Hello,

We supply building kits to a large toy brand, which compares us with other suppliers every year. For the next round we need a radio-controlled tracked racer with a front blade, which a child of eight or older builds from pins and beams. We expect 60,000 kits a year. The brand asks for new vehicles from the same pieces each season, so everything must come apart by hand, with no more than 25 N to slide out an axle.

Built up, it may be 260 mm long, 150 mm wide and 110 mm high, with every movable piece in any position, and weigh 500 g. It drives at 0.25 m/s or more, turns on the spot, passes over a 5 mm cable and pushes loose bricks with 1.5 N on short carpet. It also needs an open cockpit, a six-cylinder show engine with moving pistons, and a rear wing that stays where the child sets it.

It runs on a 3.7 V rechargeable supply for 20 minutes of driving, and charges from a USB-C lead. The radio works at 2.4 GHz; the handset comes from another supplier. The child must never handle wiring, and must need a tool to reach the battery. EN 71 and EN 62115 apply. It is used indoors, among fluff and hair.

The pieces must fit the ones that children already own: holes 8 mm apart and 4.9 mm wide, counterbored 6.2 mm wide and 0.8 mm deep, in beams 7.8 mm thick, and cross axles 4.8 mm across with 1.8 mm arms.

We are a plastics moulder with a small electrical bench. Our moulds take one plastic per shot and four straight side slides at most. The bench has screwdrivers, soldering irons and a small reflow oven, but no welding.

Kind regards

**Design reasoning**

## What the carpet can take

I estimate 380 g, so the tracks carry 0.38 × 9.81 = 3.73 N. To push with 1.5 N they need a friction coefficient of 1.5 / 3.73 = 0.40. Even at the 500 g limit they carry only 4.9 N, so motors that pull much harder would just spin the tracks. The drive is sized for 0.25 m/s and about 3 N of steady pull.

## Turning on the spot

One motor with a steering clutch can stop a track but not reverse it, so the racer would swing round the stopped one. Each track therefore gets its own motor. The tracks run 96 mm apart, on a wheelbase of 96 mm.

The links have a 12 mm pitch and the wheels ten notches. Eight notches would save length, but the wheel's chord radius would fall from 18.5 to 14.5 mm. The blade's lowest point, now 5.9 mm above the floor, would drop to 1.9 mm and catch the cable. With ten, the loop is 2 × 96 + 10 × 12 = 312 mm, exactly 26 links, and I leave out a tensioner.

## A closed drive unit between the rails

The child must not meet wiring, so motors, gears, board and cell share one closed case, 39.8 mm wide, between two rails 40.2 mm apart. Inside it is 36.6 mm wide. Two size 130 motors end to end across it need 50 mm, and side by side on their flats 40.2 mm. Lengthwise on edge they take 2 × 15.1 = 30.2 mm, so they stand that way.

The drive must then turn a corner. A bevel pair needs both gears set along their shafts. A crown wheel lets the motor's straight pinion slide along its own axis, which suits a hand bench.

## From 9,750 to 161 rpm

Four stages, 10:30, 11:33, 10:28 and 10:24, give 60.5 to 1. The loaded motor's 9,750 rpm becomes 161 rpm, and at 120 mm a turn that is 0.32 m/s.

At 0.75 mN m per motor and 60% efficiency, each wheel gets 0.75 × 60.5 × 0.6 = 27 mN m. At an effective radius of 19.1 mm that is 1.4 N per track, or 2.8 N for both. The driver chip limits each motor to 1.1 A, which gives 83 mN m at the wheel. The output gear, of 8.4 mm pitch radius, then carries 9.9 N on its teeth. I estimate 17 MPa at their roots, still to be tested. The gears are acetal; the compound ones run on 2 mm steel pins.

A 4.8 mm cross axle takes the torque out to the sprocket, at about 10 MPa in torsion. The idler axle has the harder bending case. If the track jams in reverse, both runs pull on it, 8.7 N in all, 12 mm outside its last bearing: 105 N mm / 7.5 mm³ = 14 MPa. Acetal yields at about 60 MPa, 35 in shear, so it carries both even if a sharp corner doubles them, and it slides well in ABS holes.

## Joints that a child can undo

Pins are hollow acetal with slit ends. Their lips spring out in the counterbores, and their backs slope at 35 degrees so that a pull releases them.

Cross holes grip the axle on two opposite arms, 0.08 mm tight. In a closed ring, moulding scatter would change the grip sharply. A slit, window or waist beside the hole lets the walls spring instead. I estimate 9 to 19 N to slide an axle. The drive axle's socket stays a closed ring.

The track links use the same idea: a 2.6 mm bar snaps through a 2.3 mm throat.

## Frame and blade

A 15-hole ABS beam on each flank carries both wheel axles, with a short beam outside it at each axle as a further bearing. Two more such beams form the sills of the deck, which lies on the drive unit and is pinned to it through side frames.

The blade is two curved ABS shells of 1.4 mm skin. Each is keyed on two cross axles. The upper one is keyed in the bent nose beam and takes the push; the lower one ties the two halves together through a block.

## Engine and wing

Gearing the pistons to the tracks would need another shaft out of the closed case, or open gears beside it, and would draw on the charge. Instead, the crank is meant to turn when a finger presses the pistons in turn. Its 4 mm throw gives 8 mm of stroke. The cylinder crowns are separate clear polycarbonate pieces, since each shot takes one plastic.

The wing turns on two friction pins. Its estimated 12 g, at most 18 mm from the pivot, needs 0.002 N m; I expect about 0.01 N m of friction.

## Cell, board and leads

Two motors at 0.5 A would empty a 400 mAh cell in 24 minutes. With the board's own draw and the cell's losses I expect about 20. The cell is 6 × 20 × 42 mm and lies above the board, with a foam pad behind it to take up its length. The motor plugs have 2.0 mm pitch and the cell's 2.5 mm, so the cell cannot be plugged into a motor's socket. All leads stay inside the case and its door.

Bought parts are the motors, cell, gear pins, screws, door nut and circlip, switch, connectors, leads, driver chip and the board's other components, such as the radio controller, which are not drawn.

## Sixty moulded shapes

With 52 links in a kit we need 3.1 million links a year, and 2.2 million short pins. Every rigid plastic piece that we make is injection moulded, in 60 shapes. Beams have all their holes along the mould's opening, so they need no slides; small pockets between the holes keep the walls even. The engine cylinder uses the full four slides. The pad is die-cut foam, and the board is FR4: its chips are reflow soldered, its headers and switch by hand.

## Bench, child, repair

The motor pinions need a small hand press, which the bench lacks, so the motor maker presses ours on before delivery. The bench lays the output gears in the tub, rolls each further gear into mesh on its pin, and slides in the motors. Nine tapping screws then hold gear cover, board and lid. The cell goes in last, behind a door with two tabs and one captive screw.

The child pins the rails to the unit, then adds the front frame, deck, side frames, wing, cheeks, nose, shoulders, wheels, tracks and side panels. A track opens by unclipping any link.

## Check against the brief

- **Length, width, height:** met. With the wing at its worst angle it is 229 mm long and 99 mm high; it is 136 mm wide. The limits are 260, 110 and 150 mm.
- **Mass, 500 g:** met by estimate, 380 g.
- **Speed:** met, 0.32 m/s by calculation.
- **Turning on the spot:** met by calculation. The weight rests on the links under the wheels, 48 mm to the side of the middle and 48 mm ahead or behind, so they slide round at 45 degrees. At a coefficient of 0.4 that takes 0.4 × 3.7 / 2 / √2 = 0.52 N per track, and its motor gives 1.4 N.
- **5 mm cable:** met by calculation, and still to be tested. On the level the blade clears it by 0.9 mm. Half way along the wheelbase the cable lifts the limp lower run of the track, not the racer: a rise of 5 mm takes 2 × (√(48² + 5²) − 48) = 0.5 mm of length, and that run's eight links alone have 8 × 0.1 = 0.8 mm of hinge play. A few hinges, which bend back 5 degrees each, share the bend. Under the rear wheels the cable does tip the racer forward, but the blade's low edge, 65 mm ahead of the front axle, then drops 65 × 5 / 96 = 3.4 mm and stays 5.9 − 3.4 = 2.5 mm off the floor.
- **1.5 N push:** the motors give 2.8 N; grip on carpet is to be tested.
- **20 minutes at 3.7 V:** to be tested, with no reserve. If it falls short, the bay must be lengthened for a larger cell.
- **USB-C charging; tool for the battery; no wiring for the child:** met, by the socket in the door, the door's screw and the enclosed leads.
- **2.4 GHz radio:** the board carries the controller; its link with the handset is to be tested.
- **Apart by hand, 25 N for an axle:** to be tested, above all in the closed drive socket and on axles that several pieces grip at once, as in the engine and the wing. Where the pull is higher, the 0.08 mm grip must be eased.
- **Cockpit:** met, as the seat is open above, between sills 24 mm apart. **Moving pistons:** not shown. They sink 8 mm into a 9.2 mm bore, too narrow for most fingers at eight, so the crank needs a knob, which is not in the model yet and is then to be tested. **Wing holds its angle:** to be tested.
- **Fit with existing pieces:** met in the sizes of holes and axles, except in the track links. Their holes are counterbored 6.0 mm wide and 0.6 mm deep, and must become 6.2 and 0.8.
- **Mould limits:** met, with one plastic per shot and four slides at most. **Bench limits:** met, as the motors are ordered with our pinions pressed on, at a charge still to be asked.
- **EN 71 and EN 62115:** missed until the wheel axles are guarded against hair; the rest is to be tested.
- **Price:** not costed.

Weak spots remain. Acetal treads may slip on smooth tiles; if so, the links need a softer plastic. The tracks pass the rails at 1.1 mm, where hair can wind in, and the case has no seals against fluff. Both places need a shield or seal, still to be worked out. A child lying beside it could have hair pulled, so each wheel axle needs a guard that keeps hair off; its shape is to be worked out, and it may cost another mould. It has to stand still round the 4 mm of turning bush inside each sprocket and the 8 to 9 mm of bare axle outside it, and still let the child pull the axle out. Each front axle also turns a 4 mm bush on its inner end, in the open ahead of the drive unit, which must be guarded too. Without encoders, unequal motors will make it wander, so the controller needs a trim setting. Stopping on a lost radio link depends on the controller's software. I set it to cut both motors once no good signal has come for 0.3 s, in which the racer runs on 0.32 × 0.3 = 0.1 m.

The model below has no hair guards or crank knob yet, and they must be made before release. The guards are still to be tried with long hair, and the radio stop by switching the handset off in mid-drive.

design.py (build123d, millimetres) builds the pieces and their assembly, and ends with product, the parts list, where each made piece names the folder of its shop programs. Its other words: bodies: what moves as one, the first standing still; joins: how the copies of a body hold; joints: a tree, each at 0 in the pose drawn; loops: pins that close a linkage; couples: gears, screws, belts and cables; followers: pushed along until they touch; rolls: how it runs on the floor; cables: drawn only; order: each copy with the way it comes from, and how far; show: about six seconds of the product at work; along: threaded on before the wire is fixed; yearly: how many are made in a year; spec: the ratings, loads, sizes and flows of such a product; drives: what moves each axis. Part 1 of 3:

FILE: design.py
"""Radio-controlled tracked racer, built from a pin-and-beam kit round a two-motor drive unit."""

import math
from contextlib import contextmanager
from functools import cache

from build123d import *


# The building system
M = 8  # module: hole pitch of the usual pin-and-beam system
PLAY = 0.1  # each face stands this far inside its module
DRAFT = 0.6  # flanks lean so far from the parting line
BEAM_W = 7.4
BEAM_T = M - 2 * PLAY
THIN_T = M / 2 - PLAY
BLOCK_W = 7.6
HOLE_D = 4.9  # the system's pin hole
SINK_D = 6.2  # its counterbore, for a pin's collar or lip
SINK = 0.8
SEAT = BEAM_T / 2 - SINK  # floor of the counterbore from the middle
CATCH = SEAT - 0.1  # a pin's lip springs out this far from the middle of its hole
LEAD = 0.15
CORE_DEPTH = 2.8  # coring between holes
AXLE_D = 4.8  # the system's cross axle
AXLE_ARM = 1.8
CROSS_D, CROSS_ARM = 4.84, 1.88  # its cross hole
GRIP_D, GRIP_L = 4.72, 1.2  # two opposite arms grip the axle, 0.08 tight, on walls that a slit or a waist lets spring
SLIT, SLIT_L = 1.1, 4.2  # the relief slit: its width, and its reach from the hole's axis
WAIST_L = 5.2  # between a barrel's flanges
PIN_D, PIN_GRIP = 4.8, 4.99  # the system's friction pin, 0.09 tight: round where it is slit, oval where it isn't, so that it can give
PIN_BORE = 3.1
PIN_LIP_D, PIN_RAMP = 5.5, 35  # the lip's back is a ramp, so that a hand pulls the pin out; lip, collar and slit lie inside the holes
PIN_COLLAR_D = 5.9
PIN_SLIT = (1.2, 6.6)
BUSH_WAIST = 6.7
STUD_D, STUD_H, STUD_BORE = 4.8, 1.8, 2.8
BEND = math.degrees(math.atan2(4, 3))  # the bent beam's 3-4-5 angle
ARCH_BAND = 3
RACK_TEETH, RACK_MODULE = 8, 1

# Curved panels: u along the beam from the butt, v across, w up
SKIN = 1.4
PANEL_TOP, PANEL_FLAT, PANEL_R = 4.2, 2, 19.5
PANEL_HEM = -5.6
BUTT_GRIP = 5  # from this depth the cross holes in a butt grip their axles
BOSS_U, BOSS_V, BOSS_W = 1.5 * M, 2 * M, -M
NOTCH_U, NOTCH_V = 19, -1
SHORT_OUTLINE = [(PLAY, NOTCH_V, 0), (NOTCH_U, NOTCH_V, 0), (NOTCH_U, -3.9, 0), (39, -3.9, 3), (40, 1.5, 3), (33, 9.5, 30), (27, 18.5, 2), (2 * M, 19.7, 0), (PLAY, 19.7, 0)]
LONG_OUTLINE = [(PLAY, NOTCH_V, 0), (NOTCH_U, NOTCH_V, 0), (NOTCH_U, -4.8, 0), (55, -4.8, 3), (55, 0.5, 3), (48.5, 7.5, 30), (44.5, 14, 3), (22, 18, 0), (BOSS_U, 19.7, 0), (PLAY, 19.7, 0)]
GROOVES = [(6.4, 8.5, 28.5), (9.6, 8.5, 22)]  # v, from u, to u
GROOVE_W, GROOVE_DEPTH = 1.4, 0.45
SIDE_HOLES = {w: [(k - (count - 1) / 2) * M for k in range(count)] for w, count in ((0, 8), (-M, 2))}  # the side panel's two rows
SIDE_CORE = 2.8  # coring between them
SIDE_SEAM, SIDE_SETBACK = (0.4, 0.2), 1.2  # the seam across its middle; the bar between its bosses stands back from the hem
SLIM_TOP, SLIM_FLAT, SLIM_R = 4.2, 1.2, 20
SLIM_OUTLINE = [(PLAY, NOTCH_V, 0), (NOTCH_U, NOTCH_V, 0), (NOTCH_U, -3.9, 0), (39.4, -3.9, 3), (38, 2, 8), (35, 6.5, 3), (21, 8.5, 30), (10, 11.6, 20), (PLAY, 11.6, 1)]
SLIM_HOLES = (2.5 * M, 3.5 * M)
SLIM_ROOT = 11

# Track
AXLE_Z = 3 * M
WHEELBASE = 12 * M
TRACK_X = 6 * M
PITCH = 12
NOTCHES = 10
STEP = 360 / NOTCHES
PITCH_R = PITCH / 2 / math.sin(math.radians(STEP / 2))
CHORD_R = PITCH / 2 / math.tan(math.radians(STEP / 2))
RUN = WHEELBASE // PITCH
LINKS = 2 * RUN + NOTCHES
LINK_W = 38
TREAD = AXLE_Z - CHORD_R  # tread above the hinge line
LINK_UNDER = 2.9
LINK_HALF = 5.7
LINK_POCKET = 1.3
BAR_D = 2.6
CLIP_BORE, CLIP_THROAT = 2.8, 2.3  # the hinge under the tread: each jaw springs 0.15
KNUCKLE_R = 2.5
CLIP_X = (3.7, 5.0)
FORK_X = (5.15, 6.45)
GUSSET = (2.2, 1.2, 2.2)  # beside each hole, inside the track: long, wide, high
SPROCKET_D = 40.7
DRUM_D, DRUM_WALL = 30, 1.4
DRUM_W = 2 * M - 2 * PLAY
FLANGE_W = 7
NOTCH_R = 1.5  # seat of a link's bar in the sprocket
WEB = 1.6
HUB_GRIP = -6  # the sprocket grips its axle in the slit tube at the inner end of its hub

# Piston engine
BANK = BEND  # each bank from the upright
LOBE_REACH, LOBE_R = 14.5, 3.45  # a cylinder's two lobes, from the crank
CYLINDER_L = 2 * M - 2 * PLAY
CYLINDER_BORE = 9.2
HEAD_Z, SKIRT_Z = 3.7, -5
BARREL_D, BARREL_L = 12, 5.8
COLLAR_H, COLLAR_RIBS = 2.4, 12
TIGHT = 0.09  # a crown is pressed on a ribbed collar
SKIRT_SLOT = (11, 1.2, 1, 2.2)  # long, high at its ends, deep, high in the middle
CROWN_D, CROWN_NECK, CROWN_STEPS = 15.6, 13.2, (3, 5.6, 7.4)
PISTON_D, PISTON_DIMPLE = 8.9, (3, 0.6)
THROW, ROD_L = M / 2, 2 * M  # the crank's pins stand half a module off its axis
WRIST = LOBE_REACH + HEAD_Z + CROWN_STEPS[2] - ROD_L - THROW  # a piston's bar under its top, which is flush with the crown at dead centre
PISTON_L, PISTON_HEAD, PISTON_GAP = 8.4, 2.4, 5.2  # its two cheeks carry the bar
ROD_W, SMALL_END_D = 2.6, 4.6
BORE_WAY = Vector(math.sin(math.radians(BANK)), math.cos(math.radians(BANK)))
PLATE_PINS = [(k * M, 0) for k in (-1, 0, 1)]
LOW_LOBE, HIGH_LOBE = [LOBE_REACH * BORE_WAY + way * M * Vector(BORE_WAY.Y, -BORE_WAY.X) for way in (1, -1)]
PLATE_AXLES = [(s * lobe.X, lobe.Y) for s in (1, -1) for lobe in (LOW_LOBE, HIGH_LOBE)]
LENS_D, LENS_L, LENS_STUD = 7.8, 3.4, 4

# Drive unit, about the middle of its output axis
WALL = 1.6
UNIT_X = 2.5 * M - PLAY
UNIT_FRONT, UNIT_REAR = -85, 13
UNIT_BOTTOM, SEAM, UNIT_TOP = -12, 4.5, 28.2
ROOF = 1.3
LAP = (0.8, 1.0)
SOCKET_X = 2 * M - CATCH  # inner end of a pin socket
TUB_SOCKETS = (-10 * M, M)
LID_SOCKETS = ((-5 * M, -4 * M, -3 * M), (0, M))
LID_SOCKET_Z = 3 * M
STAGES = {  # each wheel with the pinion that drives it: module, the pinion's teeth, the wheel's teeth
    "output": (0.7, 10, 24),
    "third": (0.6, 10, 28),
    "second": (0.5, 11, 33),
    "crown": (0.5, 10, 30),
}
FACES = {"second": (2, 4.1), "third": (4.6, 7.1), "output": (7.5, 11.8)}  # each spur wheel, from the middle plane
SHIFT, BACKLASH, PRESSURE = 0.3, 0.1, math.radians(20)
RATIO = math.prod(wheel / pinion for _, pinion, wheel in STAGES.values())
EFFICIENCY = 0.6
MOTOR_RPM, MOTOR_RATED, MOTOR_PEAK = 9750, 0.00075, 0.00228  # on a level floor; N m at 0.5 A, and at the 1.1 A that the driver lets through
DRIVE = {"rated": round(MOTOR_RATED * RATIO * EFFICIENCY, 3), "peak": round(MOTOR_PEAK * RATIO * EFFICIENCY, 3), "speed": round(6 * MOTOR_RPM / RATIO)}
CENTRES = [module * (pinion + wheel) / 2 for module, pinion, wheel in STAGES.values()]
GEAR_Y = {name: -sum(CENTRES[:k]) for k, name in enumerate(STAGES) if k}
GEAR_PIN_D, GEAR_PIN_L = 2, 18
GEAR_BORE = 2.15
SEAT_LEAD = 0.35  # chamfer at the mouth of each half-round seat
SLEEVE_D = 4.1
JOURNAL_D = 3
GATE_W, GATE_SINK = 1.6, 0.6  # a gear's gate lies in a notch or pocket, so that its scar stays under the end that bears
SPINE_X = 1.6  # half thickness of the middle bearing wall
BEARING_X = (14.6, 16.2)
END_PLAY = 0.2
HUB_END = 18.1
SOCKET_FLOOR = 9.5
CROWN_RING = (7.4, 8.5)
MOTOR_X, MOTOR_Y = 9.5, -47.3
MOTOR_D, MOTOR_FLATS, MOTOR_L, MOTOR_CAP = 20.1, 15.1, 25, 5  # size 130 can
MOTOR_BOSS_D, MOTOR_BOSS_H, MOTOR_SHAFT_D, MOTOR_SHAFT_L = 6.1, 1.6, 2, 9
KNURL_D = 2.04
MOTOR_TAB, MOTOR_TAB_L = 6.6, 3
PINION_AT, PINION_L = 3.4, 4.2
CRADLES = (MOTOR_Y - 4, MOTOR_Y - 17)
RIB = 1.4
COVER_Z, COVER_T = 9.2, 1.3
COVER_X = 17.8
COVER_SCREWS = ((0, -78.5), (0, -42.5), (0, 5.4))
COVER_POST_Z = COVER_Z - COVER_T  # their heads lie in wells, clear of the board
LID_SCREWS = [(s * 15.3, y) for s in (1, -1) for y in (-62, -7.2)]
LID_POST_Z = 20.3
SCREW_D, SCREW_L, SCREW_HEAD = 2, 6, 3.8
PILOT_D, PILOT_L, SCREW_CLEAR, POST_D, WELL_D = 1.6, 7, 2.3, 4.4, 4.4
BOARD_Z, BOARD_T, LEAD_OUT = 12.3, 1.2, 0.8  # the sockets' leads are clipped so far under it
BOARD_X, BOARD_FRONT, BOARD_REAR = 17.2, -44, 12.5
BOARD_NOTCH = (12.4, LID_SCREWS[1][1] - 3.2, LID_SCREWS[1][1] + 3.2)  # round the lid's rear posts
BOARD_FLANK = [(BOARD_X, BOARD_FRONT), (BOARD_X, BOARD_NOTCH[1]), BOARD_NOTCH[:2], BOARD_NOTCH[::2], (BOARD_X, BOARD_NOTCH[2]), (BOARD_X, BOARD_REAR)]
BOARD_OUTLINE = BOARD_FLANK + [(-x, y) for x, y in reversed(BOARD_FLANK)]
BOARD_SCREWS = ((13.9, -14.3), (-5, -0.6))
BOARD_BOSS_D = 2 * SCREW_D  # their posts under the cover, where the output wheel runs past
BOARD_PADS = ((12, 7), (-12, 6), (-12, -40), (6.5, -41.5))
SWITCH_AT = (-11.6, 10.2)
SLIDE_SWITCH_L = 8.6  # body length along the travel
SLIDE_SWITCH_W = 4.4  # body width
SLIDE_SWITCH_H = 4.5  # body height, along the lever
SLIDE_SWITCH_TURN = 90  # 0: lever up from the board, 90: lever level with the board
SLIDE_SWITCH_MID = 2.2  # height of the body's middle above the board
SLIDE_SWITCH_LEVER = 4  # how far the lever stands out
SLIDE_SWITCH_LEVER_X = 2  # lever size along the travel
SLIDE_SWITCH_LEVER_Y = 1.5  # lever size across
SLIDE_SWITCH_TRAVEL = 2  # travel from one position to the next
SLIDE_SWITCH_WAYS = 2  # positions
SLIDE_SWITCH_PINS = [[-2, 0], [0, 0], [2, 0]]  # pins' places on the board, x and y
SLIDE_SWITCH_PEGS = [-4.1, 4.1]  # x of the frame's solder legs, if it has them
SLIDE_SWITCH_PIN = 0.6  # pin width
SWITCH_HOLES = (0.9, 1.5)
LAMP_AT, LAMP_WINDOW = (-5.6, 10.5), (-6.3, 1.5, 3)  # the window's x, width and height
DRIVER_AT, DRIVER = (6.5, -25.5), (5, 4.4, 1.1)  # HTSSOP-16
USB_AT, USB_SHELL, USB_MOUTH = (11.8, 10.3), (8.94, 3.26), 3.4  # USB-C receptacle, power only
USB_LEGS = [(s * 4.32, y) for s in (1, -1) for y in (-3, 0.8)]
JST = {  # side-entry headers of two poles: pitch, body, mouth from the pins, the plug's room, its grip, the board's holes
    "PH": (2, (5.9, 7.6, 4.8), 6.25, (4.7, 5, 3.4), 2, 0.75),
    "EH": (2.5, (7.5, 8.2, 4.2), 6.7, (6.1, 4.4, 3), 2.1, 1),
}
HEADERS = {"cell": ("EH", 0, 8.5, 0), "left": ("PH", 10.5, -37.75, 180), "right": ("PH", 2.5, -37.75, 180)}  # kind, x, y, turn
CELL = (20, 42, 6)  # pouch cell 602040 with its protection board
CELL_TAB = (7, 6, 0.15)  # the end of its wrapping tape, to pull it by
PAD, PAD_SQUEEZE = (20, 6.8, 5), 1.25  # foam behind the cell takes up its length, 1 mm either way
DOOR_Y, DOOR_T, DOOR_X, DOOR_Z = UNIT_REAR - 0.3, 1.3, 18.5, (-3.5, 26.8)
BAY_FRONT = DOOR_Y - CELL[1] - PAD[2] + PAD_SQUEEZE
BAY_FLOOR, BAY_UNDER, BAY_X = 19.5, 18.1, 11.85
BAY_ROOM = (20.8, 7)  # at its closed end: the widest cell, swollen by a tenth
CELL_Z = BAY_FLOOR + BAY_ROOM[1] / 2
WINDOW_X = 17.4
DOOR_TABS, DOOR_TAB_W = (14.8, -14.8), 2.6  # they hook behind two staples on the lid
BLISTER_X, BLISTER_Z, BLISTER_H, BLISTER_R = 5.2, 10.4, 10.3, 6  # the door's hood over the cell's plug and lead
LOCK_Z, LOCK_BOSS, LOCK_CLEAR = 0.5, 2.3, 2.7  # the door's captive screw
LOCK_D, LOCK_L, LOCK_NECK, LOCK_HEAD = 2.5, 6, 1.9, (5, 2.1)
NUT_FLATS, NUT_T = 5, 2  # ISO 4032 M2.5
NUT_Y, NUT_CORNER = UNIT_REAR - WALL - NUT_T - PLAY, NUT_FLATS / math.sqrt(3)
CLIP_D, CLIP_T = 4.5, 0.5  # DIN 6799 1.9
WIRE_D, CELL_WIRE_D = 1, 1.1

# Wing
WING_TILT = 6
WING_RANGE = [-108, 116]

SIDES = {"left": 1, "right": -1}
BASE = (Align.CENTER, Align.CENTER, Align.MIN)


# Shapes that many pieces share
def turned(*profile):
    """A solid of revolution about z, from (radius, z) corners."""
    with BuildPart() as solid:
        with BuildSketch(Plane.XZ):
            Polygon(*profile, align=None)
        revolve(axis=Axis.Z)
    return solid.part


def drafted(x0, x1, y0, y1, root, tip):
    """A rib or block that narrows from its root to its tip."""
    with BuildPart() as solid:
        with BuildSketch(Plane.XY.offset(root)):
            with Locations(((x0 + x1) / 2, (y0 + y1) / 2)):
                Rectangle(abs(x1 - x0), abs(y1 - y0))
        extrude(amount=tip - root, taper=DRAFT)
    return solid.part


def post(diameter, root, tip):
    """A round boss or core pin on the z axis that narrows from its root to its tip."""
    slope = abs(tip - root) * math.tan(math.radians(DRAFT))
    return turned((0, root), (diameter / 2, root), (diameter / 2 - slope, tip), (0, tip))


def cross(diameter, arm, across=None):
    """A cross section; the arms along y may have another length."""
    with BuildSketch() as section:
        for turn, length in ((0, diameter), (90, across or diameter)):
            with BuildSketch():
                Rectangle(length + 1, arm, rotation=turn)
                Circle(length / 2, mode=Mode.INTERSECT)
    return section.sketch


def rounded(corners):
    """An outline from (x, y, corner radius)."""
    with BuildSketch() as outline:
        Polygon(*[(x, y) for x, y, _ in corners], align=None)
        for x, y, radius in corners:
            if radius:
                fillet(outline.vertices().sort_by_distance((x, y, 0))[0], radius)
    return outline.sketch


@cache
def pin_hole(seat=SEAT, far_sink=True):
    """The system's pin hole along z, counterbored at +z and, as a rule, at -z."""
    bore, sink, end = HOLE_D / 2, SINK_D / 2, seat + SINK + PLAY
    near = [(bore, seat - LEAD), (bore + LEAD, seat), (sink - 0.06, seat), (sink + 0.02, end), (0, end)]
    far = [(r, -z) for r, z in reversed(near)] if far_sink else [(0, -seat - 0.3), (bore, -seat - 0.3)]
    return turned(*far, *near)


@cache
def cross_hole(length=BEAM_T, waist=0, blind=False):
    """The system's cross hole along z, flared where it is open; a blind one has its floor at -z. Its arms along y grip at the waist."""
    grip, guide, mouth = cross(CROSS_D, CROSS_ARM, GRIP_D), cross(CROSS_D, CROSS_ARM), cross(CROSS_D + 0.3, CROSS_ARM + 0.3)
    with BuildPart() as hole:
        for end in (1, -1):
            reach = length / 2 - end * waist
            rest = [(reach, guide)] if blind and end < 0 else [(min(reach * 2 / 3, 2.6), guide), (reach + PLAY, mouth)]
            stations = [(0, grip), (GRIP_L / 2, grip), (GRIP_L / 2 + 0.5, guide), *rest]
            loft([Pos(0, 0, waist + end * z) * section for z, section in stations], ruled=True)
    return hole.part


@cache
def butt_hole():
    """A panel's blind cross hole, along x from its butt. It narrows to its floor, so that the mould's slide draws."""
    grip, guide, mouth = cross(CROSS_D, CROSS_ARM, GRIP_D), cross(CROSS_D, CROSS_ARM), cross(CROSS_D + 0.3, CROSS_ARM + 0.3)
    stations = [(0, mouth), (1.5, guide), (BUTT_GRIP - 0.5, guide), (BUTT_GRIP, grip), (M - PLAY, grip)]
    with BuildPart() as hole:
        loft([Pos(x, 0) * Rot(0, 90, 0) * section for x, section in stations], ruled=True)
    return hole.part


def butt_slit(side):
    """Opens the underside of that hole's barrel, and parts the flank on that side from the floor, so that it springs"""
    with BuildPart() as slit:
        add(drafted(0, M - 2 * PLAY, -SLIT / 2 - 0.03, SLIT / 2 + 0.03, -M / 2 - 0.1, -1))
        add(drafted(M - SLIT, M, 0, side * M / 2, -M / 2 - 0.1, CROSS_ARM / 2 - PLAY))
    return slit.part


@cache
def relief_slit(thick):
    """A slit from a cross hole toward +x, into a window before the next hole: the hole's two halves spring on the flanks."""
    half = [(0, SLIT / 2), (3.3, SLIT / 2), (2.9, 2.5), (5.1, 2.5), (4.35, SLIT / 2)]
    with BuildPart() as window:
        with BuildSketch():
            Polygon(*half, *[(x, -y) for x, y in reversed(half)], align=None)
        extrude(amount=thick / 2 + PLAY, both=True, taper=-DRAFT)
    return window.part


@cache
def barrel_relief():
    """What lets a cross hole along y spring in the +x end of a block: a waist between two flanges, and a slit into the block."""
    with BuildPart() as cut:
        with Locations((-2, 0)):
            Box(M, WAIST_L, M + 1, align=(Align.MIN, Align.CENTER, Align.CENTER))
        Cylinder(BUSH_WAIST / 2, M, rotation=(90, 0, 0), mode=Mode.SUBTRACT)
        for turn in (90, -90):
            add(drafted(-SLIT_L, 0, -SLIT / 2 - 0.04, SLIT / 2 + 0.04, M / 2, 0), rotation=(turn, 0, 0))
    return cut.part


@cache
def coring(thick):
    """The four small pockets between two holes of a beam."""
    with BuildPart() as pockets:
        for face in (1, -1):
            with BuildSketch(Plane.XY.offset(face * thick / 2)):
                with PolarLocations(0, 2):
                    Polygon((-0.55, 1.2), (0.55, 1.2), (1.15, 2.55), (-1.15, 2.55), align=None)
            extrude(amount=-face * min(CORE_DEPTH, thick / 2 - 0.6), taper=2 * DRAFT)
    return pockets.part


# Beams
BEAMS = {  # legs from a common hole as (holes, angle); the (leg, hole) that take an axle
    **{f"beam_{count}": ([(count, 0)], []) for count in (3, 5, 7, 15)},
    "angle_beam_3": ([(3, 0), (3, 90)], []),
    "angle_beam_4": ([(4, 0), (2, 90)], [(0, 3)]),
    "angle_beam_5": ([(5, 0), (3, 90)], []),
    "bent_beam": ([(4, 0), (4, 180 - BEND)], [(0, 3), (1, 3)]),
    "thin_beam": ([(5, 0)], [(0, 0), (0, 4)]),
    "thin_angle": ([(3, 0), (3, 90)], [(0, 0), (0, 2), (1, 2)]),
    "arch": ([(5, 0), (3, 90)], [(0, 0), (0, 4), (1, 2)]),
    "crank_centre": ([(2, 0)], [(0, 0), (0, 1)]),
}


def beam_holes(legs, crosses):
    """Kind (o pin hole, x cross hole) and place of each hole."""
    return [("x" if (leg, k) in crosses else "o", Rot(0, 0, angle) * Pos(k * M, 0)) for leg, (count, angle) in enumerate(legs) for k in range(bool(leg), count)]


def beam(legs, crosses, thick=BEAM_T, web=None):
    with BuildPart() as part:
        with BuildSketch():
            for count, angle in legs:
                with Locations(Rot(0, 0, angle) * Pos((count - 1) * M / 2, 0)):
                    SlotCenterToCenter((count - 1) * M, BEAM_W)
            if web:
                add(web)
        extrude(amount=thick / 2, both=True, taper=DRAFT if thick > THIN_T else 0)
        for kind, hole in (("o", pin_hole(thick / 2 - SINK)), ("x", cross_hole(thick))):
            if places := [place for k, place in beam_holes(legs, crosses) if k == kind]:
                with Locations(*places):
                    add(hole, mode=Mode.SUBTRACT)
        for leg, (count, angle) in enumerate(legs):
            for k in range(count - 1):
                sprung = [Pos((k + far) * M, 0) * Rot(0, 0, 180 * far) for far in (0, 1) if (leg, k + far) in crosses]
                with Locations(*[Rot(0, 0, angle) * place for place in sprung or [Pos((k + 0.5) * M, 0)]]):
                    add(relief_slit(thick) if sprung else coring(thick), mode=Mode.SUBTRACT)
    return part.part


def make_beam_3():
    return beam(*BEAMS["beam_3"])


def make_beam_5():
    return beam(*BEAMS["beam_5"])


def make_beam_7():
    return beam(*BEAMS["beam_7"])


def make_beam_15():
    return beam(*BEAMS["beam_15"])


def make_angle_beam_3():
    return beam(*BEAMS["angle_beam_3"])


def make_angle_beam_4():
    return beam(*BEAMS["angle_beam_4"])


def make_angle_beam_5():
    return beam(*BEAMS["angle_beam_5"])


def make_bent_beam():
    return beam(*BEAMS["bent_beam"])


def make_thin_beam():
    return beam(*BEAMS["thin_beam"], THIN_T)


def make_thin_angle():
    return beam(*BEAMS["thin_angle"], THIN_T)


def make_arch():
    reach, rise = 4 * M + BEAM_W / 2 - PLAY, 2 * M + BEAM_W / 2 - PLAY
    with BuildSketch() as bow:
        Ellipse(reach, rise)
        Ellipse(reach - ARCH_BAND, rise - ARCH_BAND, mode=Mode.SUBTRACT)
        Rectangle(reach + 1, rise + 1, align=Align.MIN, mode=Mode.INTERSECT)
    return beam(*BEAMS["arch"], THIN_T, bow.sketch)


# Connectors. One letter a module along x: o pin hole and x cross hole along z, O and X the same along y, - none.
def block(holes, notches=None):
    last, half = (len(holes) - 1) * M, BLOCK_W / 2
    with BuildPart() as part:
        with BuildSketch():
            with Locations((last / 2, 0)):
                SlotCenterToCenter(last, BLOCK_W)
            for k, outward in ((0, -1), (-1, 1)):
                if holes[k].isupper():
                    with Locations((last * -k + outward * 0.2, 0)):
                        Rectangle(BLOCK_W, BLOCK_W)
            if notches:
                add(notches, mode=Mode.SUBTRACT)
        extrude(amount=half, both=True, taper=DRAFT)
        with BuildSketch(Plane.XZ):
            with Locations((last / 2, 0)):
                SlotCenterToCenter(last, BLOCK_W)
            for k, outward in ((0, -1), (-1, 1)):
                if holes[k].islower():
                    with Locations((last * -k + outward * 0.2, 0)):
                        Rectangle(BLOCK_W, BLOCK_W)
        extrude(amount=M, both=True, mode=Mode.INTERSECT)
        for k, hole in enumerate(holes):
            if hole != "-":
                with Locations(Pos(k * M, 0) * Rot(90 * hole.isupper(), 0, 0)):
                    add(pin_hole() if hole in "oO" else cross_hole(BLOCK_W), mode=Mode.SUBTRACT)
        for k, turn in ((0, 180), (-1, 0)):
            with Locations(Pos(last * -k, 0) * Rot(0, 0, turn)):
                if holes[k] == "X":
                    add(barrel_relief(), mode=Mode.SUBTRACT)
                if holes[k] == "x":
                    add(relief_slit(BLOCK_W), rotation=(0, 0, 180), mode=Mode.SUBTRACT)
    return part.part


BLOCKS = {"cross_block": "oX", "pin_block": "oO", "long_cross_block": "OOo", "twin_cross_block": "XoX", "post_block": "xoX", "rack": "Ox---xO"}


def make_cross_block():
    return block(BLOCKS["cross_block"])


def make_pin_block():
    return block(BLOCKS["pin_block"])


def make_long_cross_block():
    return block(BLOCKS["long_cross_block"])


def make_twin_cross_block():
    return block(BLOCKS["twin_cross_block"])


def make_post_block():
    return block(BLOCKS["post_block"])


def rack_recess():
    """What is taken from the rack's flanks round an upright cross hole: a waist, and on the toothed side a slit through it."""
    with BuildPart() as recess:
        with GridLocations(0, M / 2 + 2, 1, 2):
            Box(BUSH_WAIST - 0.6, M / 2, WAIST_L)
        Cylinder(BUSH_WAIST / 2, M, mode=Mode.SUBTRACT)
        Box(SLIT, M / 2, WAIST_L, align=(Align.CENTER, Align.MIN, Align.CENTER))
    return recess.part


def make_rack():
    pitch, depth, face = math.pi * RACK_MODULE, 2.25 * RACK_MODULE, BLOCK_W / 2
    with BuildSketch() as gaps:
        with Locations((3 * M, face)):
            with GridLocations(pitch, 0, RACK_TEETH + 1, 1):
                Polygon((-0.38, -depth), (0.38, -depth), (1.2, 0.1), (-1.2, 0.1), align=None)
    with BuildPart() as rack:
        add(block(BLOCKS["rack"], gaps.sketch))
        for side in (1, -1):
            with BuildSketch(Plane.XY.offset(side * face)):
                with Locations((3 * M, -1.1)):
                    Rectangle(3 * M, 2.6)
            extrude(amount=-side * CORE_DEPTH, mode=Mode.SUBTRACT)
        with Locations(*[(k * M, 0) for k, hole in enumerate(BLOCKS["rack"]) if hole == "x"]):
            add(rack_recess(), mode=Mode.SUBTRACT)
    return rack.part


def make_lamp_bar():
    with BuildPart() as bar:
        add(drafted(M - BEAM_T / 2, M + BEAM_T / 2, -M - BEAM_W, -BEAM_W / 2 + 0.4, 0, BEAM_W / 2))
        mirror(about=Plane.XY)
        with BuildSketch(Plane.YZ):
            with Locations((-M / 2, 0)):
                SlotCenterToCenter(M, BEAM_W)
        extrude(amount=2 * M, mode=Mode.INTERSECT)
        with Locations(Pos(M, -M) * Rot(0, 0, -90)):
            add(cross_hole(), rotation=(90, 0, 0), mode=Mode.SUBTRACT)
            add(barrel_relief(), mode=Mode.SUBTRACT)
        add(make_beam_3())
    return bar.part


def make_wing_hub():
    with BuildPart() as hub:
        with BuildSketch():
            Circle(BEAM_W / 2)
            with Locations((M / 4, 0)):
                Rectangle(M / 2, AXLE_D + 1)
        extrude(amount=BEAM_T / 2, both=True, taper=DRAFT)
        with Locations(Pos(M - 0.4, 0) * Rot(0, 90, 0)):
            add(axle(M + 0.4))
        add(pin_hole(), mode=Mode.SUBTRACT)
    return hub.part


def bush(length):
    flange, waist, half = BEAM_W / 2, BUSH_WAIST / 2, length / 2
    end = [(waist, half - 1.4), (flange, half - 1), (flange, half), (0, half)]
    with BuildPart() as part:
        add(turned(*[(r, -z) for r, z in reversed(end)], *end))
        add(cross_hole(length), mode=Mode.SUBTRACT)
        if length > WAIST_L:  # a window through each side of the waist
            with BuildSketch(Plane.YZ):
                SlotOverall(length - 3, SLIT, rotation=90)
            extrude(amount=M, both=True, mode=Mode.SUBTRACT)
    return part.part


def make_spacer():
    with BuildPart() as spacer:
        add(post(BEAM_W, 0, BEAM_T / 2))
        mirror(about=Plane.XY)
        add(pin_hole(), mode=Mode.SUBTRACT)
    return spacer.part


def make_bush():
    return bush(BEAM_T)


def make_half_bush():
    return bush(THIN_T)


# Pins and axles, along z
def axle(length):
    tip, half = AXLE_D / 2, length / 2
    with BuildPart() as part:
        extrude(cross(AXLE_D, AXLE_ARM), half, both=True)
        add(turned((0, -half), (tip - 0.6, -half), (tip + 0.2, 0.8 - half), (tip + 0.2, half - 0.8), (tip - 0.6, half), (0, half)), mode=Mode.INTERSECT)
    return part.part


def axle_length(modules):
    return modules * M - 4 * PLAY


def make_axle_2():
    return axle(axle_length(2))


def make_axle_3():
    return axle(axle_length(3))


def make_axle_4():
    return axle(axle_length(4))


def make_axle_5():
    return axle(axle_length(5))


def make_axle_7():
    return axle(axle_length(7))


def make_axle_9():
    return axle(axle_length(9))


def make_axle_10():
    return axle(axle_length(10))


def pin_end(modules):
    """Half a collar and a hollow shank up z. Each half has a crescent lip that just fills the hole when the half is bent in; both its flanks are ramps."""
    tip, crest = modules * M - PLAY, HOLE_D / 2
    root, catch, barb = tip - PIN_SLIT[1], (modules - 0.5) * M + CATCH, PIN_LIP_D / 2 - crest
    with BuildPart() as end:
        Cylinder(PIN_COLLAR_D / 2, SINK, align=BASE)
        with BuildSketch():
            SlotOverall(PIN_GRIP - 0.02, PIN_D)
        extrude(amount=root + 0.2)
        add(turned((0, root - 0.3), (PIN_D / 2 - 0.05, root - 0.3), (PIN_GRIP / 2, root + 0.1), (PIN_GRIP / 2, catch + 0.2), (crest - barb, tip - 0.2), (0, tip - 0.2)))
        with GridLocations(2 * barb, 0, 2, 1):
            add(turned((0, catch), (crest - barb, catch), (crest, catch + barb / math.tan(math.radians(PIN_RAMP))), (crest - barb - 0.05, tip), (0, tip)))
        Cylinder(PIN_BORE / 2, tip, align=BASE, mode=Mode.SUBTRACT)
        with BuildSketch(Plane.XZ):
            with Locations((0, tip)):
                SlotOverall(2 * PIN_SLIT[1], PIN_SLIT[0], rotation=90)
        extrude(amount=M, both=True, mode=Mode.SUBTRACT)
    return end.part


def friction_pin(modules):
    with BuildPart() as part:
        add(pin_end(modules))
        add(pin_end(1), rotation=(180, 0, 0))
    return part.part


def make_pin():
    return friction_pin(1)


def make_long_pin():
    return friction_pin(2)


def make_axle_pin():
    with BuildPart() as part:
        with Locations((0, 0, 0.3 - M / 2)):
            add(axle(M + 0.2))
        add(pin_end(1))
        Cylinder(PIN_BORE / 2 + 0.2, 1, align=BASE)
    return part.part


# Curved panels
def beneath(top, flat, radius, depth=0.0):
    """All that lies more than depth under a panel's face, which is level as far as flat and then an arc."""
    centre = top - radius
    with BuildPart() as room:
        with BuildSketch(Plane.YZ.offset(-9 * M)):
            with BuildLine():
                CenterArc((flat, centre), radius - depth, 0, 90)
                Polyline((flat, top - depth), (-3 * M, top - depth), (-3 * M, -4 * M), (flat + radius - depth, -4 * M), (flat + radius - depth, centre))
            make_face()
        extrude(amount=18 * M)
    return room.part


@cache
def underside():
    """All that lies under the middle of a wide panel's skin, or lower than its hem."""
    with BuildPart() as room:
        add(beneath(*PANEL_FACE, SKIN / 2))
        with Locations((0, 0, PANEL_HEM)):
            Box(18 * M, 10 * M, 3 * M, align=(Align.CENTER, Align.CENTER, Align.MAX))
    return room.part


PANEL_FACE = (PANEL_TOP, PANEL_FLAT, PANEL_R)
SLIM_FACE = (SLIM_TOP, SLIM_FLAT, SLIM_R)


def skin(outline, face):
    with BuildPart() as sheet:
        extrude(Pos(0, 0, PANEL_HEM) * rounded(outline), 2 * M, dir=(0, 0, 1))
        add(beneath(*face), mode=Mode.INTERSECT)
        add(beneath(*face, SKIN), mode=Mode.SUBTRACT)
    return sheet.part


def lug(start, holes, top):
    """A beam under the skin with pin holes across it; the lips of the pins spring out behind its +v face."""
    radius = BEAM_W / 2
    with BuildPart() as part:
        add(drafted(start, holes[-1] + radius + 0.04, PLAY - M / 2, CATCH + 0.05, top, -M / 2))
        with BuildSketch(Plane.XZ):
            with Locations(((holes[0] + holes[-1]) / 2, 0)):
                SlotCenterToCenter(holes[-1] - holes[0], BEAM_W)
            with Locations((0, M / 2)):
                Rectangle(16 * M, M)
            if start < holes[0] - M:
                Rectangle(2 * holes[0], BEAM_W)
        extrude(amount=M, both=True, mode=Mode.INTERSECT)
    return part.part


def lip_room():
    """Hollow in the skin behind a lug's hole, for the lip of a pin."""
    with BuildPart() as room:
        with Locations((0, 0, -CATCH - 0.08)):
            Cylinder(PIN_LIP_D / 2 + PLAY, 1, align=(Align.CENTER, Align.CENTER, Align.MAX))
    return room.part


def grooves(ways=(1,)):
    with BuildPart() as cut:
        with BuildSketch():
            for v, start, end in GROOVES:
                with Locations(*[(way * (start + end) / 2, v) for way in ways]):
                    SlotOverall(end - start, GROOVE_W)
        extrude(amount=M)
        add(beneath(*PANEL_FACE, GROOVE_DEPTH), mode=Mode.SUBTRACT)
    return cut.part


@cache
def panel(long=False, grooved=False):
    radius, holes = BEAM_W / 2 - 0.15, panel_holes(long)
    with BuildPart() as under:
        add(drafted(PLAY, BOSS_U, BOSS_V - radius, BOSS_V + radius, 2, BOSS_W - M / 2))
        with BuildSketch(Plane.YZ):
            with Locations((BOSS_V, BOSS_W)):
                Circle(radius)
                Rectangle(2 * M, 2 * M, align=(Align.CENTER, Align.MIN))
        extrude(amount=2 * M, mode=Mode.INTERSECT)
        with Locations((BOSS_U, BOSS_V)):
            add(post(BEAM_W + 2, 3, BOSS_W + 2.9))
        with BuildPart():  # wall across the butt
            add(drafted(PLAY, PLAY + SKIN, 0, BOSS_V, PANEL_TOP, BOSS_W - 1))
            with BuildSketch(Plane.YZ):
                Polygon((0, -1), (BOSS_V, BOSS_W - 0.5), (BOSS_V, M), (0, M), align=None)
            extrude(amount=M, mode=Mode.INTERSECT)
        add(underside(), mode=Mode.INTERSECT)
    with BuildPart() as part:
        add(skin(LONG_OUTLINE if long else SHORT_OUTLINE, PANEL_FACE))
        add(under.part)
        add(lug(PLAY, holes, PANEL_TOP - SKIN / 2))
        with Locations((BOSS_U, BOSS_V, BOSS_W)):
            add(post(BEAM_W + 0.2, BEAM_T / 2, -BEAM_T / 2))
            add(post(BEAM_W + 0.1, 2 * M, BEAM_T / 2), mode=Mode.SUBTRACT)
            add(pin_hole(), mode=Mode.SUBTRACT)
        with Locations(*[Pos(u, 0) * Rot(90, 0, 0) for u in holes]):
            add(pin_hole(far_sink=False), mode=Mode.SUBTRACT)
            add(lip_room(), mode=Mode.SUBTRACT)
            if long:  # way for a pin's collar under the overhanging skin
                with Locations((0, 0, M / 2 - PLAY / 2)):
                    Cylinder(SINK_D / 2 + PLAY, 1, align=BASE, mode=Mode.SUBTRACT)
        for at, inward in (((0, 0, 0), 1), ((0, BOSS_V, BOSS_W), -1)):
            with Locations(at):
                add(butt_hole(), mode=Mode.SUBTRACT)
                add(butt_slit(inward), mode=Mode.SUBTRACT)
        if grooved:
            add(grooves(), mode=Mode.SUBTRACT)
    return part.part


def make_side_panel():
    """The grooved panel's shape both ways from a seam, as one moulding"""
    radius, top, half = BEAM_W / 2 - 0.15, PANEL_TOP - SKIN / 2, SHORT_OUTLINE[1:-1]
    bosses = [(s * BOSS_U, BOSS_V, BOSS_W) for s in (1, -1)]
    with BuildPart() as under:
        add(drafted(-BOSS_U, BOSS_U, BOSS_V - radius, BOSS_V + radius - SIDE_SETBACK, 2, BOSS_W - M / 2 + 1.5))
        with BuildPart(mode=Mode.SUBTRACT):  # coring between the bosses
            add(drafted(1 - M, M - 1, BOSS_V - radius + SKIN, BOSS_V + radius - SIDE_SETBACK - SKIN, BOSS_W - M / 2, 0))
            add(beneath(*PANEL_FACE, SKIN), mode=Mode.INTERSECT)
        with Locations(*[(u, v) for u, v, _ in bosses]):
            add(post(BEAM_W + 2, 3, BOSS_W + 2.9))
        add(drafted(-SKIN / 2, SKIN / 2, 0, BOSS_V - radius + SKIN / 2, PANEL_TOP, BOSS_W))
        add(underside(), mode=Mode.INTERSECT)
    with BuildPart() as part:
        add(skin(half + [(-u, v, r) for u, v, r in reversed(half)], PANEL_FACE))
        add(under.part)
        for w, holes in SIDE_HOLES.items():  # it hangs on two pins in the lower row
            with Locations((0, 0, w)):
                add(lug(holes[0] - BEAM_W / 2 - 0.04, holes, top - w))
        with Locations(*bosses):
            add(post(BEAM_W + 0.2, BEAM_T / 2, -BEAM_T / 2))
            add(post(BEAM_W + 0.1, 2 * M, BEAM_T / 2), mode=Mode.SUBTRACT)
            add(pin_hole(), mode=Mode.SUBTRACT)
        with Locations(*[Pos(u, 0, w) * Rot(90, 0, 0) for w, holes in SIDE_HOLES.items() for u in holes]):
            add(pin_hole(far_sink=False), mode=Mode.SUBTRACT)
            add(lip_room(), mode=Mode.SUBTRACT)
        with Locations(Pos(0, 0, -M / 2) * Rot(90, 0, 0)):
            add(post(SIDE_CORE, M / 2, SKIN - SEAT), mode=Mode.SUBTRACT)
        add(grooves((1, -1)), mode=Mode.SUBTRACT)
        with BuildPart(mode=Mode.SUBTRACT):
            Box(SIDE_SEAM[0], 6 * M, 2 * M)
            add(beneath(*PANEL_FACE, SIDE_SEAM[1]), mode=Mode.SUBTRACT)
    return part.part


def panel_holes(long=False):
    return [BOSS_U + k * M for k in range(5 if long else 3)]


@cache
def slim_panel():
    radius, top = BEAM_W / 2, SLIM_TOP - SKIN / 2
    with BuildPart() as part:
        add(drafted(PLAY, SLIM_ROOT, -radius, radius, top, -M / 2))
        with BuildSketch(Plane.YZ):
            Circle(radius)
            Rectangle(2 * M, 2 * M, align=(Align.CENTER, Align.MIN))
        extrude(amount=2 * M, mode=Mode.INTERSECT)
        add(drafted(SLIM_ROOT - 1, SLIM_HOLES[0] - radius + 1, NOTCH_V + 0.2, NOTCH_V + RIB, top, 0.5))
        add(lug(SLIM_HOLES[0] - radius - 0.04, SLIM_HOLES, top))
        add(skin(SLIM_OUTLINE, SLIM_FACE))
        with Locations(*[Pos(u, 0) * Rot(90, 0, 0) for u in SLIM_HOLES]):
            add(pin_hole(far_sink=False), mode=Mode.SUBTRACT)
            add(lip_room(), mode=Mode.SUBTRACT)
        add(butt_hole(), mode=Mode.SUBTRACT)
        add(butt_slit(1), mode=Mode.SUBTRACT)
    return part.part


def other_hand(shape):
    with BuildPart() as part:
        add(shape)
        mirror(about=Plane.XZ, mode=Mode.REPLACE)
    return part.part


def make_smooth_panel_a():
    return panel()


def make_smooth_panel_b():
    return other_hand(panel())


def make_grooved_panel_a():
    return panel(grooved=True)


def make_grooved_panel_b():
    return other_hand(panel(grooved=True))


def make_blade_panel_a():
    return panel(long=True)


def make_blade_panel_b():
    return other_hand(panel(long=True))


def make_slim_panel_a():
    return slim_panel()


def make_slim_panel_b():
    return other_hand(slim_panel())


# Track
def clip_mouth():
    """The bore that the next link's bar runs in, with the throat and lead-in that it snaps through."""
    throat = CLIP_THROAT / 2
    with BuildSketch() as mouth:
        Circle(CLIP_BORE / 2)
        Polygon((-throat, 0), (-throat, -1.4), (-1.8, -2.8), (1.8, -2.8), (throat, -1.4), (throat, 0), align=None)
    return mouth.sketch


def make_track_link():
    """Tread up, clips at -y under the tongue, bar at +y between the forks."""
    hinge, half = PITCH / 2, LINK_W / 2
    nose, relief = hinge + KNUCKLE_R, hinge - KNUCKLE_R - 0.4
    edge = [(CLIP_X[1], -nose), (CLIP_X[1], -relief), (FORK_X[1] + 0.2, -relief), (FORK_X[1] + 0.2, -LINK_HALF), (half, -LINK_HALF), (half, LINK_HALF), (FORK_X[1], LINK_HALF), (FORK_X[1], nose), (FORK_X[0], nose), (FORK_X[0], relief)]
    with BuildPart() as link:
        with BuildSketch(Plane.XY.offset(LINK_UNDER)):
            Polygon((0, -nose), *edge, (0, relief), align=None)
        extrude(amount=TREAD - LINK_UNDER)
        chamfer(link.edges().group_by(Axis.X)[-1].sort_by(Axis.Z)[-1], 1.5)
        with BuildSketch(Plane.YZ):  # the tongue falls away, so that it stays off the floor at the wheel
            Polygon((-hinge, TREAD), (-nose, TREAD - 0.8), (-nose, TREAD), align=None)
        extrude(amount=M, mode=Mode.SUBTRACT)
        with BuildSketch(Plane.XY.offset(TREAD)):
            with Locations((M, -LINK_HALF + 0.9)):
                Rectangle(half - M - 2.3, 4.3, align=Align.MIN)
            with Locations((M + 1, 0.5)):
                Rectangle(half - M - 3.3, 4.3, align=Align.MIN)
            with Locations((0, 1 - nose)):
                Rectangle(CLIP_X[1] - 0.9, 4, align=Align.MIN)
            with Locations((0, -2.5)):
                Rectangle(FORK_X[0], M, align=Align.MIN)
            with Locations((M, 0)):
                Circle(BEAM_W / 2 + 0.2, mode=Mode.SUBTRACT)
            with Locations((FORK_X[0], LINK_HALF)):
                Rectangle(FORK_X[1] - FORK_X[0], KNUCKLE_R + 1, align=Align.MIN)
        extrude(amount=-LINK_POCKET, mode=Mode.SUBTRACT)
        with Locations((M, 0, TREAD)):
            CounterBoreHole(HOLE_D / 2, SINK_D / 2 - 0.1, 0.6, TREAD)
        with BuildPart():  # clip and guide rib
            add(drafted(*CLIP_X, -nose, relief, LINK_UNDER, -KNUCKLE_R - 0.1))
            with BuildSketch(Plane.YZ):
                with Locations((-hinge, 0)):
                    Circle(KNUCKLE_R)
                    Rectangle(2 * KNUCKLE_R + 0.1, M, align=(Align.CENTER, Align.MIN))
                    add(clip_mouth(), mode=Mode.SUBTRACT)
                Polygon((-2.4, M), (-2.4, 0.6), (0, -1.4), (2.6, -1.4), (relief + 0.1, M), align=None)
            extrude(amount=M, mode=Mode.INTERSECT)
        with BuildPart():  # fork
            add(drafted(*FORK_X, 2, nose, LINK_UNDER, -KNUCKLE_R - 0.1))
            with BuildSketch(Plane.YZ):
                with Locations((hinge, 0)):
                    Circle(KNUCKLE_R - 0.05)
                Polygon((2.1, M), (2.1, 1), (hinge - 1.6, -1.8), (hinge, 0), (nose + 0.1, 0), (nose + 0.1, M), align=None)
            extrude(amount=M, mode=Mode.INTERSECT)
        with Locations(Pos(0, hinge) * Rot(0, 90, 0)):
            Cylinder(BAR_D / 2, FORK_X[0] + 0.5, align=BASE)
        with BuildSketch(Plane.XZ):
            with Locations((M + HOLE_D / 2 + PLAY, LINK_UNDER)):
                Polygon((0, 0), (0, -GUSSET[2]), (0.5, -GUSSET[2]), (GUSSET[0], 0), align=None)
        extrude(amount=GUSSET[1] / 2, both=True)
        mirror(about=Plane.YZ)
    return link.part


def make_sprocket():
    drum, tip = DRUM_D / 2, SPROCKET_D / 2
    ring = M + BEAM_W / 2 + 0.3
    with BuildSketch() as notches:
        with PolarLocations(PITCH_R, NOTCHES, STEP / 2):
            Circle(NOTCH_R)
            Polygon((-0.4, -NOTCH_R + 0.06), (2, -NOTCH_R - 0.7), (2, NOTCH_R + 0.7), (-0.4, NOTCH_R - 0.06), align=None)
    with BuildPart() as wheel:
        with BuildSketch():
            Circle(tip)
            add(notches.sketch, mode=Mode.SUBTRACT)
        extrude(amount=FLANGE_W / 2, taper=DRAFT)
        with BuildSketch(Plane.XY.offset(FLANGE_W / 2)):
            with PolarLocations(drum + 2, NOTCHES):
                RectangleRounded(3.2, 5.4, 0.8)
            Circle(drum + 1.8)
        extrude(amount=WEB / 2 - FLANGE_W / 2, taper=2 * DRAFT, mode=Mode.SUBTRACT)
        add(post(DRUM_D, 0, DRUM_W / 2))
        add(post(DRUM_D - 2 * DRUM_WALL, DRUM_W / 2, BEAM_T / 2), mode=Mode.SUBTRACT)
        with BuildSketch(Plane.XY.offset(BEAM_T / 2)):
            Circle(drum - DRUM_WALL - 0.1)
            Circle(ring, mode=Mode.SUBTRACT)
        with BuildSketch(Plane.XY.offset(BEAM_T / 2)):
            Circle(ring - 1)
            Circle(M - 1, mode=Mode.SUBTRACT)
            with PolarLocations(M, 6):
                Circle(BEAM_W / 2 + 0.4, mode=Mode.SUBTRACT)
        extrude(amount=-CORE_DEPTH, taper=2 * DRAFT, mode=Mode.SUBTRACT)
        add(post(BEAM_W, BEAM_T / 2, DRUM_W / 2))
        mirror(about=Plane.XY)
        with PolarLocations(M, 6):
            add(pin_hole(), mode=Mode.SUBTRACT)
        add(cross_hole(DRUM_W, HUB_GRIP), mode=Mode.SUBTRACT)
        add(drafted(-M / 2, M / 2, -SLIT / 2 - 0.04, SLIT / 2 + 0.04, -M, -M / 2), mode=Mode.SUBTRACT)
    return wheel.part


# Piston engine and lamps
def make_engine_plate():
    """Lower row of holes on the x axis, studs toward +y."""
    radius, top = BEAM_W / 2, HIGH_LOBE.Y + BEAM_W / 2
    flank = [Vector(M + 1, -radius), LOW_LOBE + (0.9, -2.6), LOW_LOBE + 2.6 * BORE_WAY, HIGH_LOBE + 2.6 * BORE_WAY, Vector(HIGH_LOBE.X, top)]
    web = rounded([(at.X, at.Y, 0) for at in flank] + [(-at.X, at.Y, 0) for at in reversed(flank)])
    with BuildPart() as plate:
        extrude(web, BEAM_T / 2, taper=DRAFT)
        with Locations(*PLATE_AXLES):
            add(post(BEAM_W - 0.1, 0, BEAM_T / 2))
        with BuildSketch(Plane.XY.offset(BEAM_T / 2)):
            add(web)
            offset(amount=-1.2)
            with Locations(*PLATE_AXLES):
                Circle(radius, mode=Mode.SUBTRACT)
            Rectangle(4 * M, BEAM_W + 0.6, mode=Mode.SUBTRACT)
            with Locations((0, HIGH_LOBE.Y)):
                Rectangle(2 * HIGH_LOBE.X, BEAM_W, mode=Mode.SUBTRACT)
        with BuildSketch(Plane.XY.offset(BEAM_T / 2)):
            with Locations((0, HIGH_LOBE.Y - 0.2)):
                Rectangle(M - 1.6, BEAM_W - 2.6)
        extrude(amount=-CORE_DEPTH, taper=2 * DRAFT, mode=Mode.SUBTRACT)
        mirror(about=Plane.XY)
        with Locations(*PLATE_PINS):
            add(pin_hole(), mode=Mode.SUBTRACT)
        for s in (1, -1):  # a slit runs between the two cross holes of each bank, so that the rim springs
            with Locations(Rot(0, 0, -s * BANK) * Pos(0, LOBE_REACH)):
                with GridLocations(2 * M, 0, 2, 1):
                    add(cross_hole(), mode=Mode.SUBTRACT)
                for face in (1, -1):
                    add(drafted(-M, M, -SLIT / 2 - 0.04, SLIT / 2 + 0.04, face * M / 2, 0), mode=Mode.SUBTRACT)
        with Locations(*[Pos(s * M / 2, top - 0.2) * Rot(-90, 0, 0) for s in (1, -1)]):
            add(turned((0, 0), (STUD_D / 2, 0), (STUD_D / 2, STUD_H + 0.2), (STUD_BORE / 2, STUD_H + 0.2), (STUD_BORE / 2, 0.3), (0, 0.3)))
    return plate.part


def skirt_slot():
    """The arched slot in a cylinder's flank: its length along x, its height along y."""
    length, end, _, middle = SKIRT_SLOT
    with BuildSketch() as slot:
        with BuildLine():
            Polyline((-length / 2, end), (-length / 2, 0), (length / 2, 0), (length / 2, end))
            ThreePointArc((length / 2, end), (0, middle), (-length / 2, end))
        make_face()
    return slot.sketch

def make_engine_cylinder():
    """Bore along z; the two lobes are threaded on the engine's axles, along y."""
    flank, bore = M + LOBE_R, CYLINDER_BORE / 2
    with BuildPart() as cylinder:
        with BuildSketch(Plane.XZ):
            add(rounded([(-flank - 0.06, SKIRT_Z, 0), (flank + 0.06, SKIRT_Z, 0), (flank - 0.04, HEAD_Z, LOBE_R), (0.04 - flank, HEAD_Z, LOBE_R)]))
        extrude(amount=CYLINDER_L / 2, both=True)
        add(drafted(LOBE_R - M, M - LOBE_R, -M - 1, M + 1, SKIRT_Z - 0.1, HEAD_Z - SKIN), mode=Mode.SUBTRACT)
        add(post(BARREL_D, HEAD_Z - 1, -BARREL_L))
        with Locations((0, 0, HEAD_Z)):
            Cylinder(BARREL_D / 2, COLLAR_H, align=BASE)
            with PolarLocations(BARREL_D / 2 + 0.6, COLLAR_RIBS):
                Cylinder(0.8, COLLAR_H, align=BASE, mode=Mode.SUBTRACT)
        add(turned((0, -M), (bore + 0.08, -M), (bore, 0), (bore + 0.08, M), (0, M)), mode=Mode.SUBTRACT)
        with Locations(*[Pos(s * M, 0) * Rot(90, 0, 0) for s in (1, -1)]):
            add(turned((0, -M), (HOLE_D / 2 + 0.09, -M), (HOLE_D / 2, 0), (HOLE_D / 2 + 0.09, M), (0, M)), mode=Mode.SUBTRACT)
        with BuildSketch(Plane.YZ.offset(flank), Plane.YZ.offset(-flank)):
            with Locations((0, SKIRT_Z + 1)):
                add(skirt_slot())
        extrude(amount=SKIRT_SLOT[2], both=True, mode=Mode.SUBTRACT)
    return cylinder.part


def make_cylinder_crown():
    seat, rim, neck, (low, high, top) = (BARREL_D - TIGHT) / 2, CROWN_D / 2, CROWN_NECK / 2, CROWN_STEPS
    with BuildPart() as crown:
        add(turned((seat + LEAD, 0), (rim, 0), (rim, low), (neck, low + 0.05), (neck, high - 0.05), (rim, high), (rim, top), (0, top), (0, COLLAR_H + PLAY), (seat, COLLAR_H + PLAY), (seat, LEAD)))
        with BuildSketch(Plane.XY.offset(top)):
            with GridLocations(M, M, 2, 2):
                Circle(STUD_D / 2)
            with PolarLocations(M / 2, 4, 45):
                SlotOverall(5, 2, mode=Mode.SUBTRACT)
            Circle(rim - 0.1, mode=Mode.INTERSECT)
        extrude(amount=STUD_H)
        add(post(CYLINDER_BORE + 0.2, 0, top + STUD_H), mode=Mode.SUBTRACT)
    return crown.part


def make_piston():
    """Top at z = 0; the rod swings between its cheeks, on a bar along y."""
    skirt, (dimple, deep) = PISTON_D / 2, PISTON_DIMPLE
    with BuildPart() as piston:
        add(turned((0, -PISTON_L), (skirt - 0.3, -PISTON_L), (skirt, 0.3 - PISTON_L), (skirt, -0.3), (skirt - 0.3, 0), (dimple / 2, 0), (dimple / 4, -deep), (0, -deep)))
        with BuildSketch(Plane.YZ):
            with Locations((0, -PISTON_HEAD)):
                Rectangle(PISTON_GAP, M, align=(Align.CENTER, Align.MAX))
        extrude(amount=skirt + PLAY, both=True, taper=-DRAFT, mode=Mode.SUBTRACT)
        with Locations((0, 0, -WRIST)):
            Cylinder(BAR_D / 2, PISTON_GAP + 1, rotation=(90, 0, 0))
    return piston.part


def make_con_rod():
    """Big end on the z axis, half a module wide, so that two share a crank pin. The small end clips on the piston's bar"""
    throat, half = CLIP_THROAT / 2, PISTON_GAP / 2 - 2 * PLAY
    with BuildPart() as rod:
        with Locations((0, 0, PLAY / 2)):
            add(post(BEAM_W, 0, THIN_T))
            Box(ROD_L - 1, ROD_W, half - PLAY / 2, align=(Align.MIN, Align.CENTER, Align.MIN))
        Cylinder(HOLE_D / 2 + PLAY / 2, M + 1, mode=Mode.SUBTRACT)
        with Locations((ROD_L, 0)):
            Cylinder(SMALL_END_D / 2, 2 * half)
        with BuildSketch():
            with Locations((ROD_L, 0)):
                Circle(CLIP_BORE / 2)
                Polygon((0, -throat), (1.1, -throat), (2.4, -2), (2.4, 2), (1.1, throat), (0, throat), align=None)
        extrude(amount=M, both=True, mode=Mode.SUBTRACT)
    return rod.part


def make_crank_end():
    """A web at z = 0 with the journal below it and, one throw along x, a crank pin above; both are cross axles"""
    stub = 2 * M + 1
    with BuildPart() as end:
        with BuildSketch(Plane.XZ):
            with Locations((THROW / 2, 0)):
                Rectangle(THROW + M, THIN_T - PLAY)
        extrude(amount=M / 2, both=True, taper=DRAFT)
        with BuildSketch():
            with Locations((THROW / 2, 0)):
                SlotCenterToCenter(THROW, BEAM_W)
        extrude(amount=M, both=True, mode=Mode.INTERSECT)
        with Locations(*[(x, 0, way * (2.25 * M - 2 * PLAY - stub / 2)) for x, way in ((0, -1), (THROW, 1))]):
            add(axle(stub))
    return end.part


def make_crank_centre():
    return beam(*BEAMS["crank_centre"])


def make_lamp_lens():
    rim = LENS_D / 2
    with BuildPart() as lens:
        with BuildSketch():
            SlotOverall(PIN_GRIP, PIN_D)
        extrude(amount=-LENS_STUD)
        chamfer(lens.edges().group_by(Axis.Z)[0], 0.3)
        add(post(PIN_D - 2.2, -LENS_STUD, 0), mode=Mode.SUBTRACT)
        add(turned((0, 0), (rim, 0), (rim, 1.2), (rim - 0.4, 1.2), (rim - 0.45, LENS_L), (2.4, LENS_L), (2.35, 1.2), (0, 1.2)))
    return lens.part


# Gears of the drive unit, with z the distance from its middle plane
def tooth_angle(module, teeth, shift, radius):
    """Half the angle that an involute tooth takes at a radius."""
    pitch = module * teeth / 2
    thick = module * (math.pi / 2 + 2 * shift * math.tan(PRESSURE)) - BACKLASH / 2
    roll = math.acos(min(pitch * math.cos(PRESSURE) / radius, 1))
    return thick / 2 / pitch + math.tan(PRESSURE) - PRESSURE - math.tan(roll) + roll


def involute(module, teeth, shift, phase):
    """A spur gear's outline with round roots; a tooth points along x, turned by phase pitches."""
    tip, foot, root = [module * (teeth / 2 + shift + rise) for rise in (0.95, -0.95, -1.25)]

    def point(radius, tooth, side=0):
        turn = 2 * math.pi * (tooth + phase) / teeth + side * tooth_angle(module, teeth, shift, radius)
        return radius * math.cos(turn), radius * math.sin(turn)

    with BuildSketch() as outline:
        with BuildLine():
            for k in range(teeth):
                for side in (-1, 1):
                    ThreePointArc(*[point(r, k, side) for r in (foot, tip - 0.8 * module, tip)])
                Line(point(tip, k, -1), point(tip, k, 1))
                ThreePointArc(point(foot, k, 1), point(root, k + 0.5), point(foot, k + 1, -1))
        make_face()
    return outline.sketch


def wheel_teeth(stage):
    module, _, teeth = STAGES[stage]
    start, end = FACES[stage]
    with BuildPart() as wheel:
        extrude(Pos(0, 0, start) * involute(module, teeth, -SHIFT, 0), end - start, dir=(0, 0, 1))
    return wheel.part


def pinion_teeth(stage, start, end):
    """The pinion that drives a stage's wheel, with a gap toward -x."""
    module, teeth, _ = STAGES[stage]
    with BuildPart() as pinion:
        extrude(Pos(0, 0, start) * involute(module, teeth, SHIFT, (1 - teeth % 2) / 2), end - start, dir=(0, 0, 1))
    return pinion.part


GEAR_ENDS = (SPINE_X + END_PLAY, BEARING_X[0] - END_PLAY)
CROWN_MODULE, MOTOR_TEETH, CROWN_TEETH = STAGES["crown"]
CROWN_DATUM = MOTOR_X + CROWN_MODULE * (MOTOR_TEETH / 2 + SHIFT)
CROWN_TIP, CROWN_ROOT = CROWN_DATUM - CROWN_MODULE, CROWN_DATUM + 1.2 * CROWN_MODULE


def pinion_end(stage):
    return FACES[stage][1] + END_PLAY


def gate_notch(end):
    return drafted(0, SLEEVE_D / 2 + 0.5, -GATE_W / 2, GATE_W / 2, end, end - GATE_SINK)


def compound_gear(stage, driven):
    (start, end), pinion = FACES[stage], pinion_end(driven)
    with BuildPart() as gear:
        add(wheel_teeth(stage))
        add(pinion_teeth(driven, end, pinion))
        add(post(SLEEVE_D, start, GEAR_ENDS[0]))
        add(post(SLEEVE_D + 0.2, pinion, GEAR_ENDS[1]))
        add(gate_notch(GEAR_ENDS[1]), mode=Mode.SUBTRACT)
        Cylinder(GEAR_BORE / 2, 2 * M, align=BASE, mode=Mode.SUBTRACT)
    return gear.part


def make_second_gear():
    return compound_gear("second", "third")


def make_third_gear():
    return compound_gear("third", "output")


def crown_tooth(radius):
    """A crown tooth's section: the rack that rolls with the motor's pinion at this radius."""
    rolling = radius * MOTOR_TEETH / CROWN_TEETH
    slope = math.tan(math.acos(CROWN_MODULE * MOTOR_TEETH / 2 * math.cos(PRESSURE) / rolling))
    half = rolling * (math.pi / MOTOR_TEETH - tooth_angle(CROWN_MODULE, MOTOR_TEETH, SHIFT, rolling)) - BACKLASH / 2
    flank = [(half + slope * (z - MOTOR_X - rolling), z) for z in (CROWN_TIP, CROWN_ROOT)]
    with BuildSketch(Plane.YZ.offset(radius)) as section:
        Polygon(*flank, *[(-y, z) for y, z in reversed(flank)], align=None)
    return section.sketch


def make_crown_gear():
    """Its boss bears on the outer wall, where the mesh thrusts it: there the teeth are in full depth."""
    shank = pinion_end("second") + 0.3
    with BuildPart() as gear:
        add(pinion_teeth("second", GEAR_ENDS[0], shank))
        add(post(7, CROWN_ROOT, shank))
        with Locations((0, 0, CROWN_ROOT)):
            Cylinder(CROWN_RING[1] + PLAY, GEAR_ENDS[1] - CROWN_ROOT, align=BASE)
        add(post(SLEEVE_D + 0.2, CROWN_ROOT, BEARING_X[0]))
        add(gate_notch(BEARING_X[0]), mode=Mode.SUBTRACT)
        with BuildPart(mode=Mode.PRIVATE) as tooth:
            loft([crown_tooth(radius) for radius in CROWN_RING], ruled=True)
        with PolarLocations(0, CROWN_TEETH):
            add(tooth.part)
        Cylinder(GEAR_BORE / 2, 2 * M, align=BASE, mode=Mode.SUBTRACT)
    return gear.part
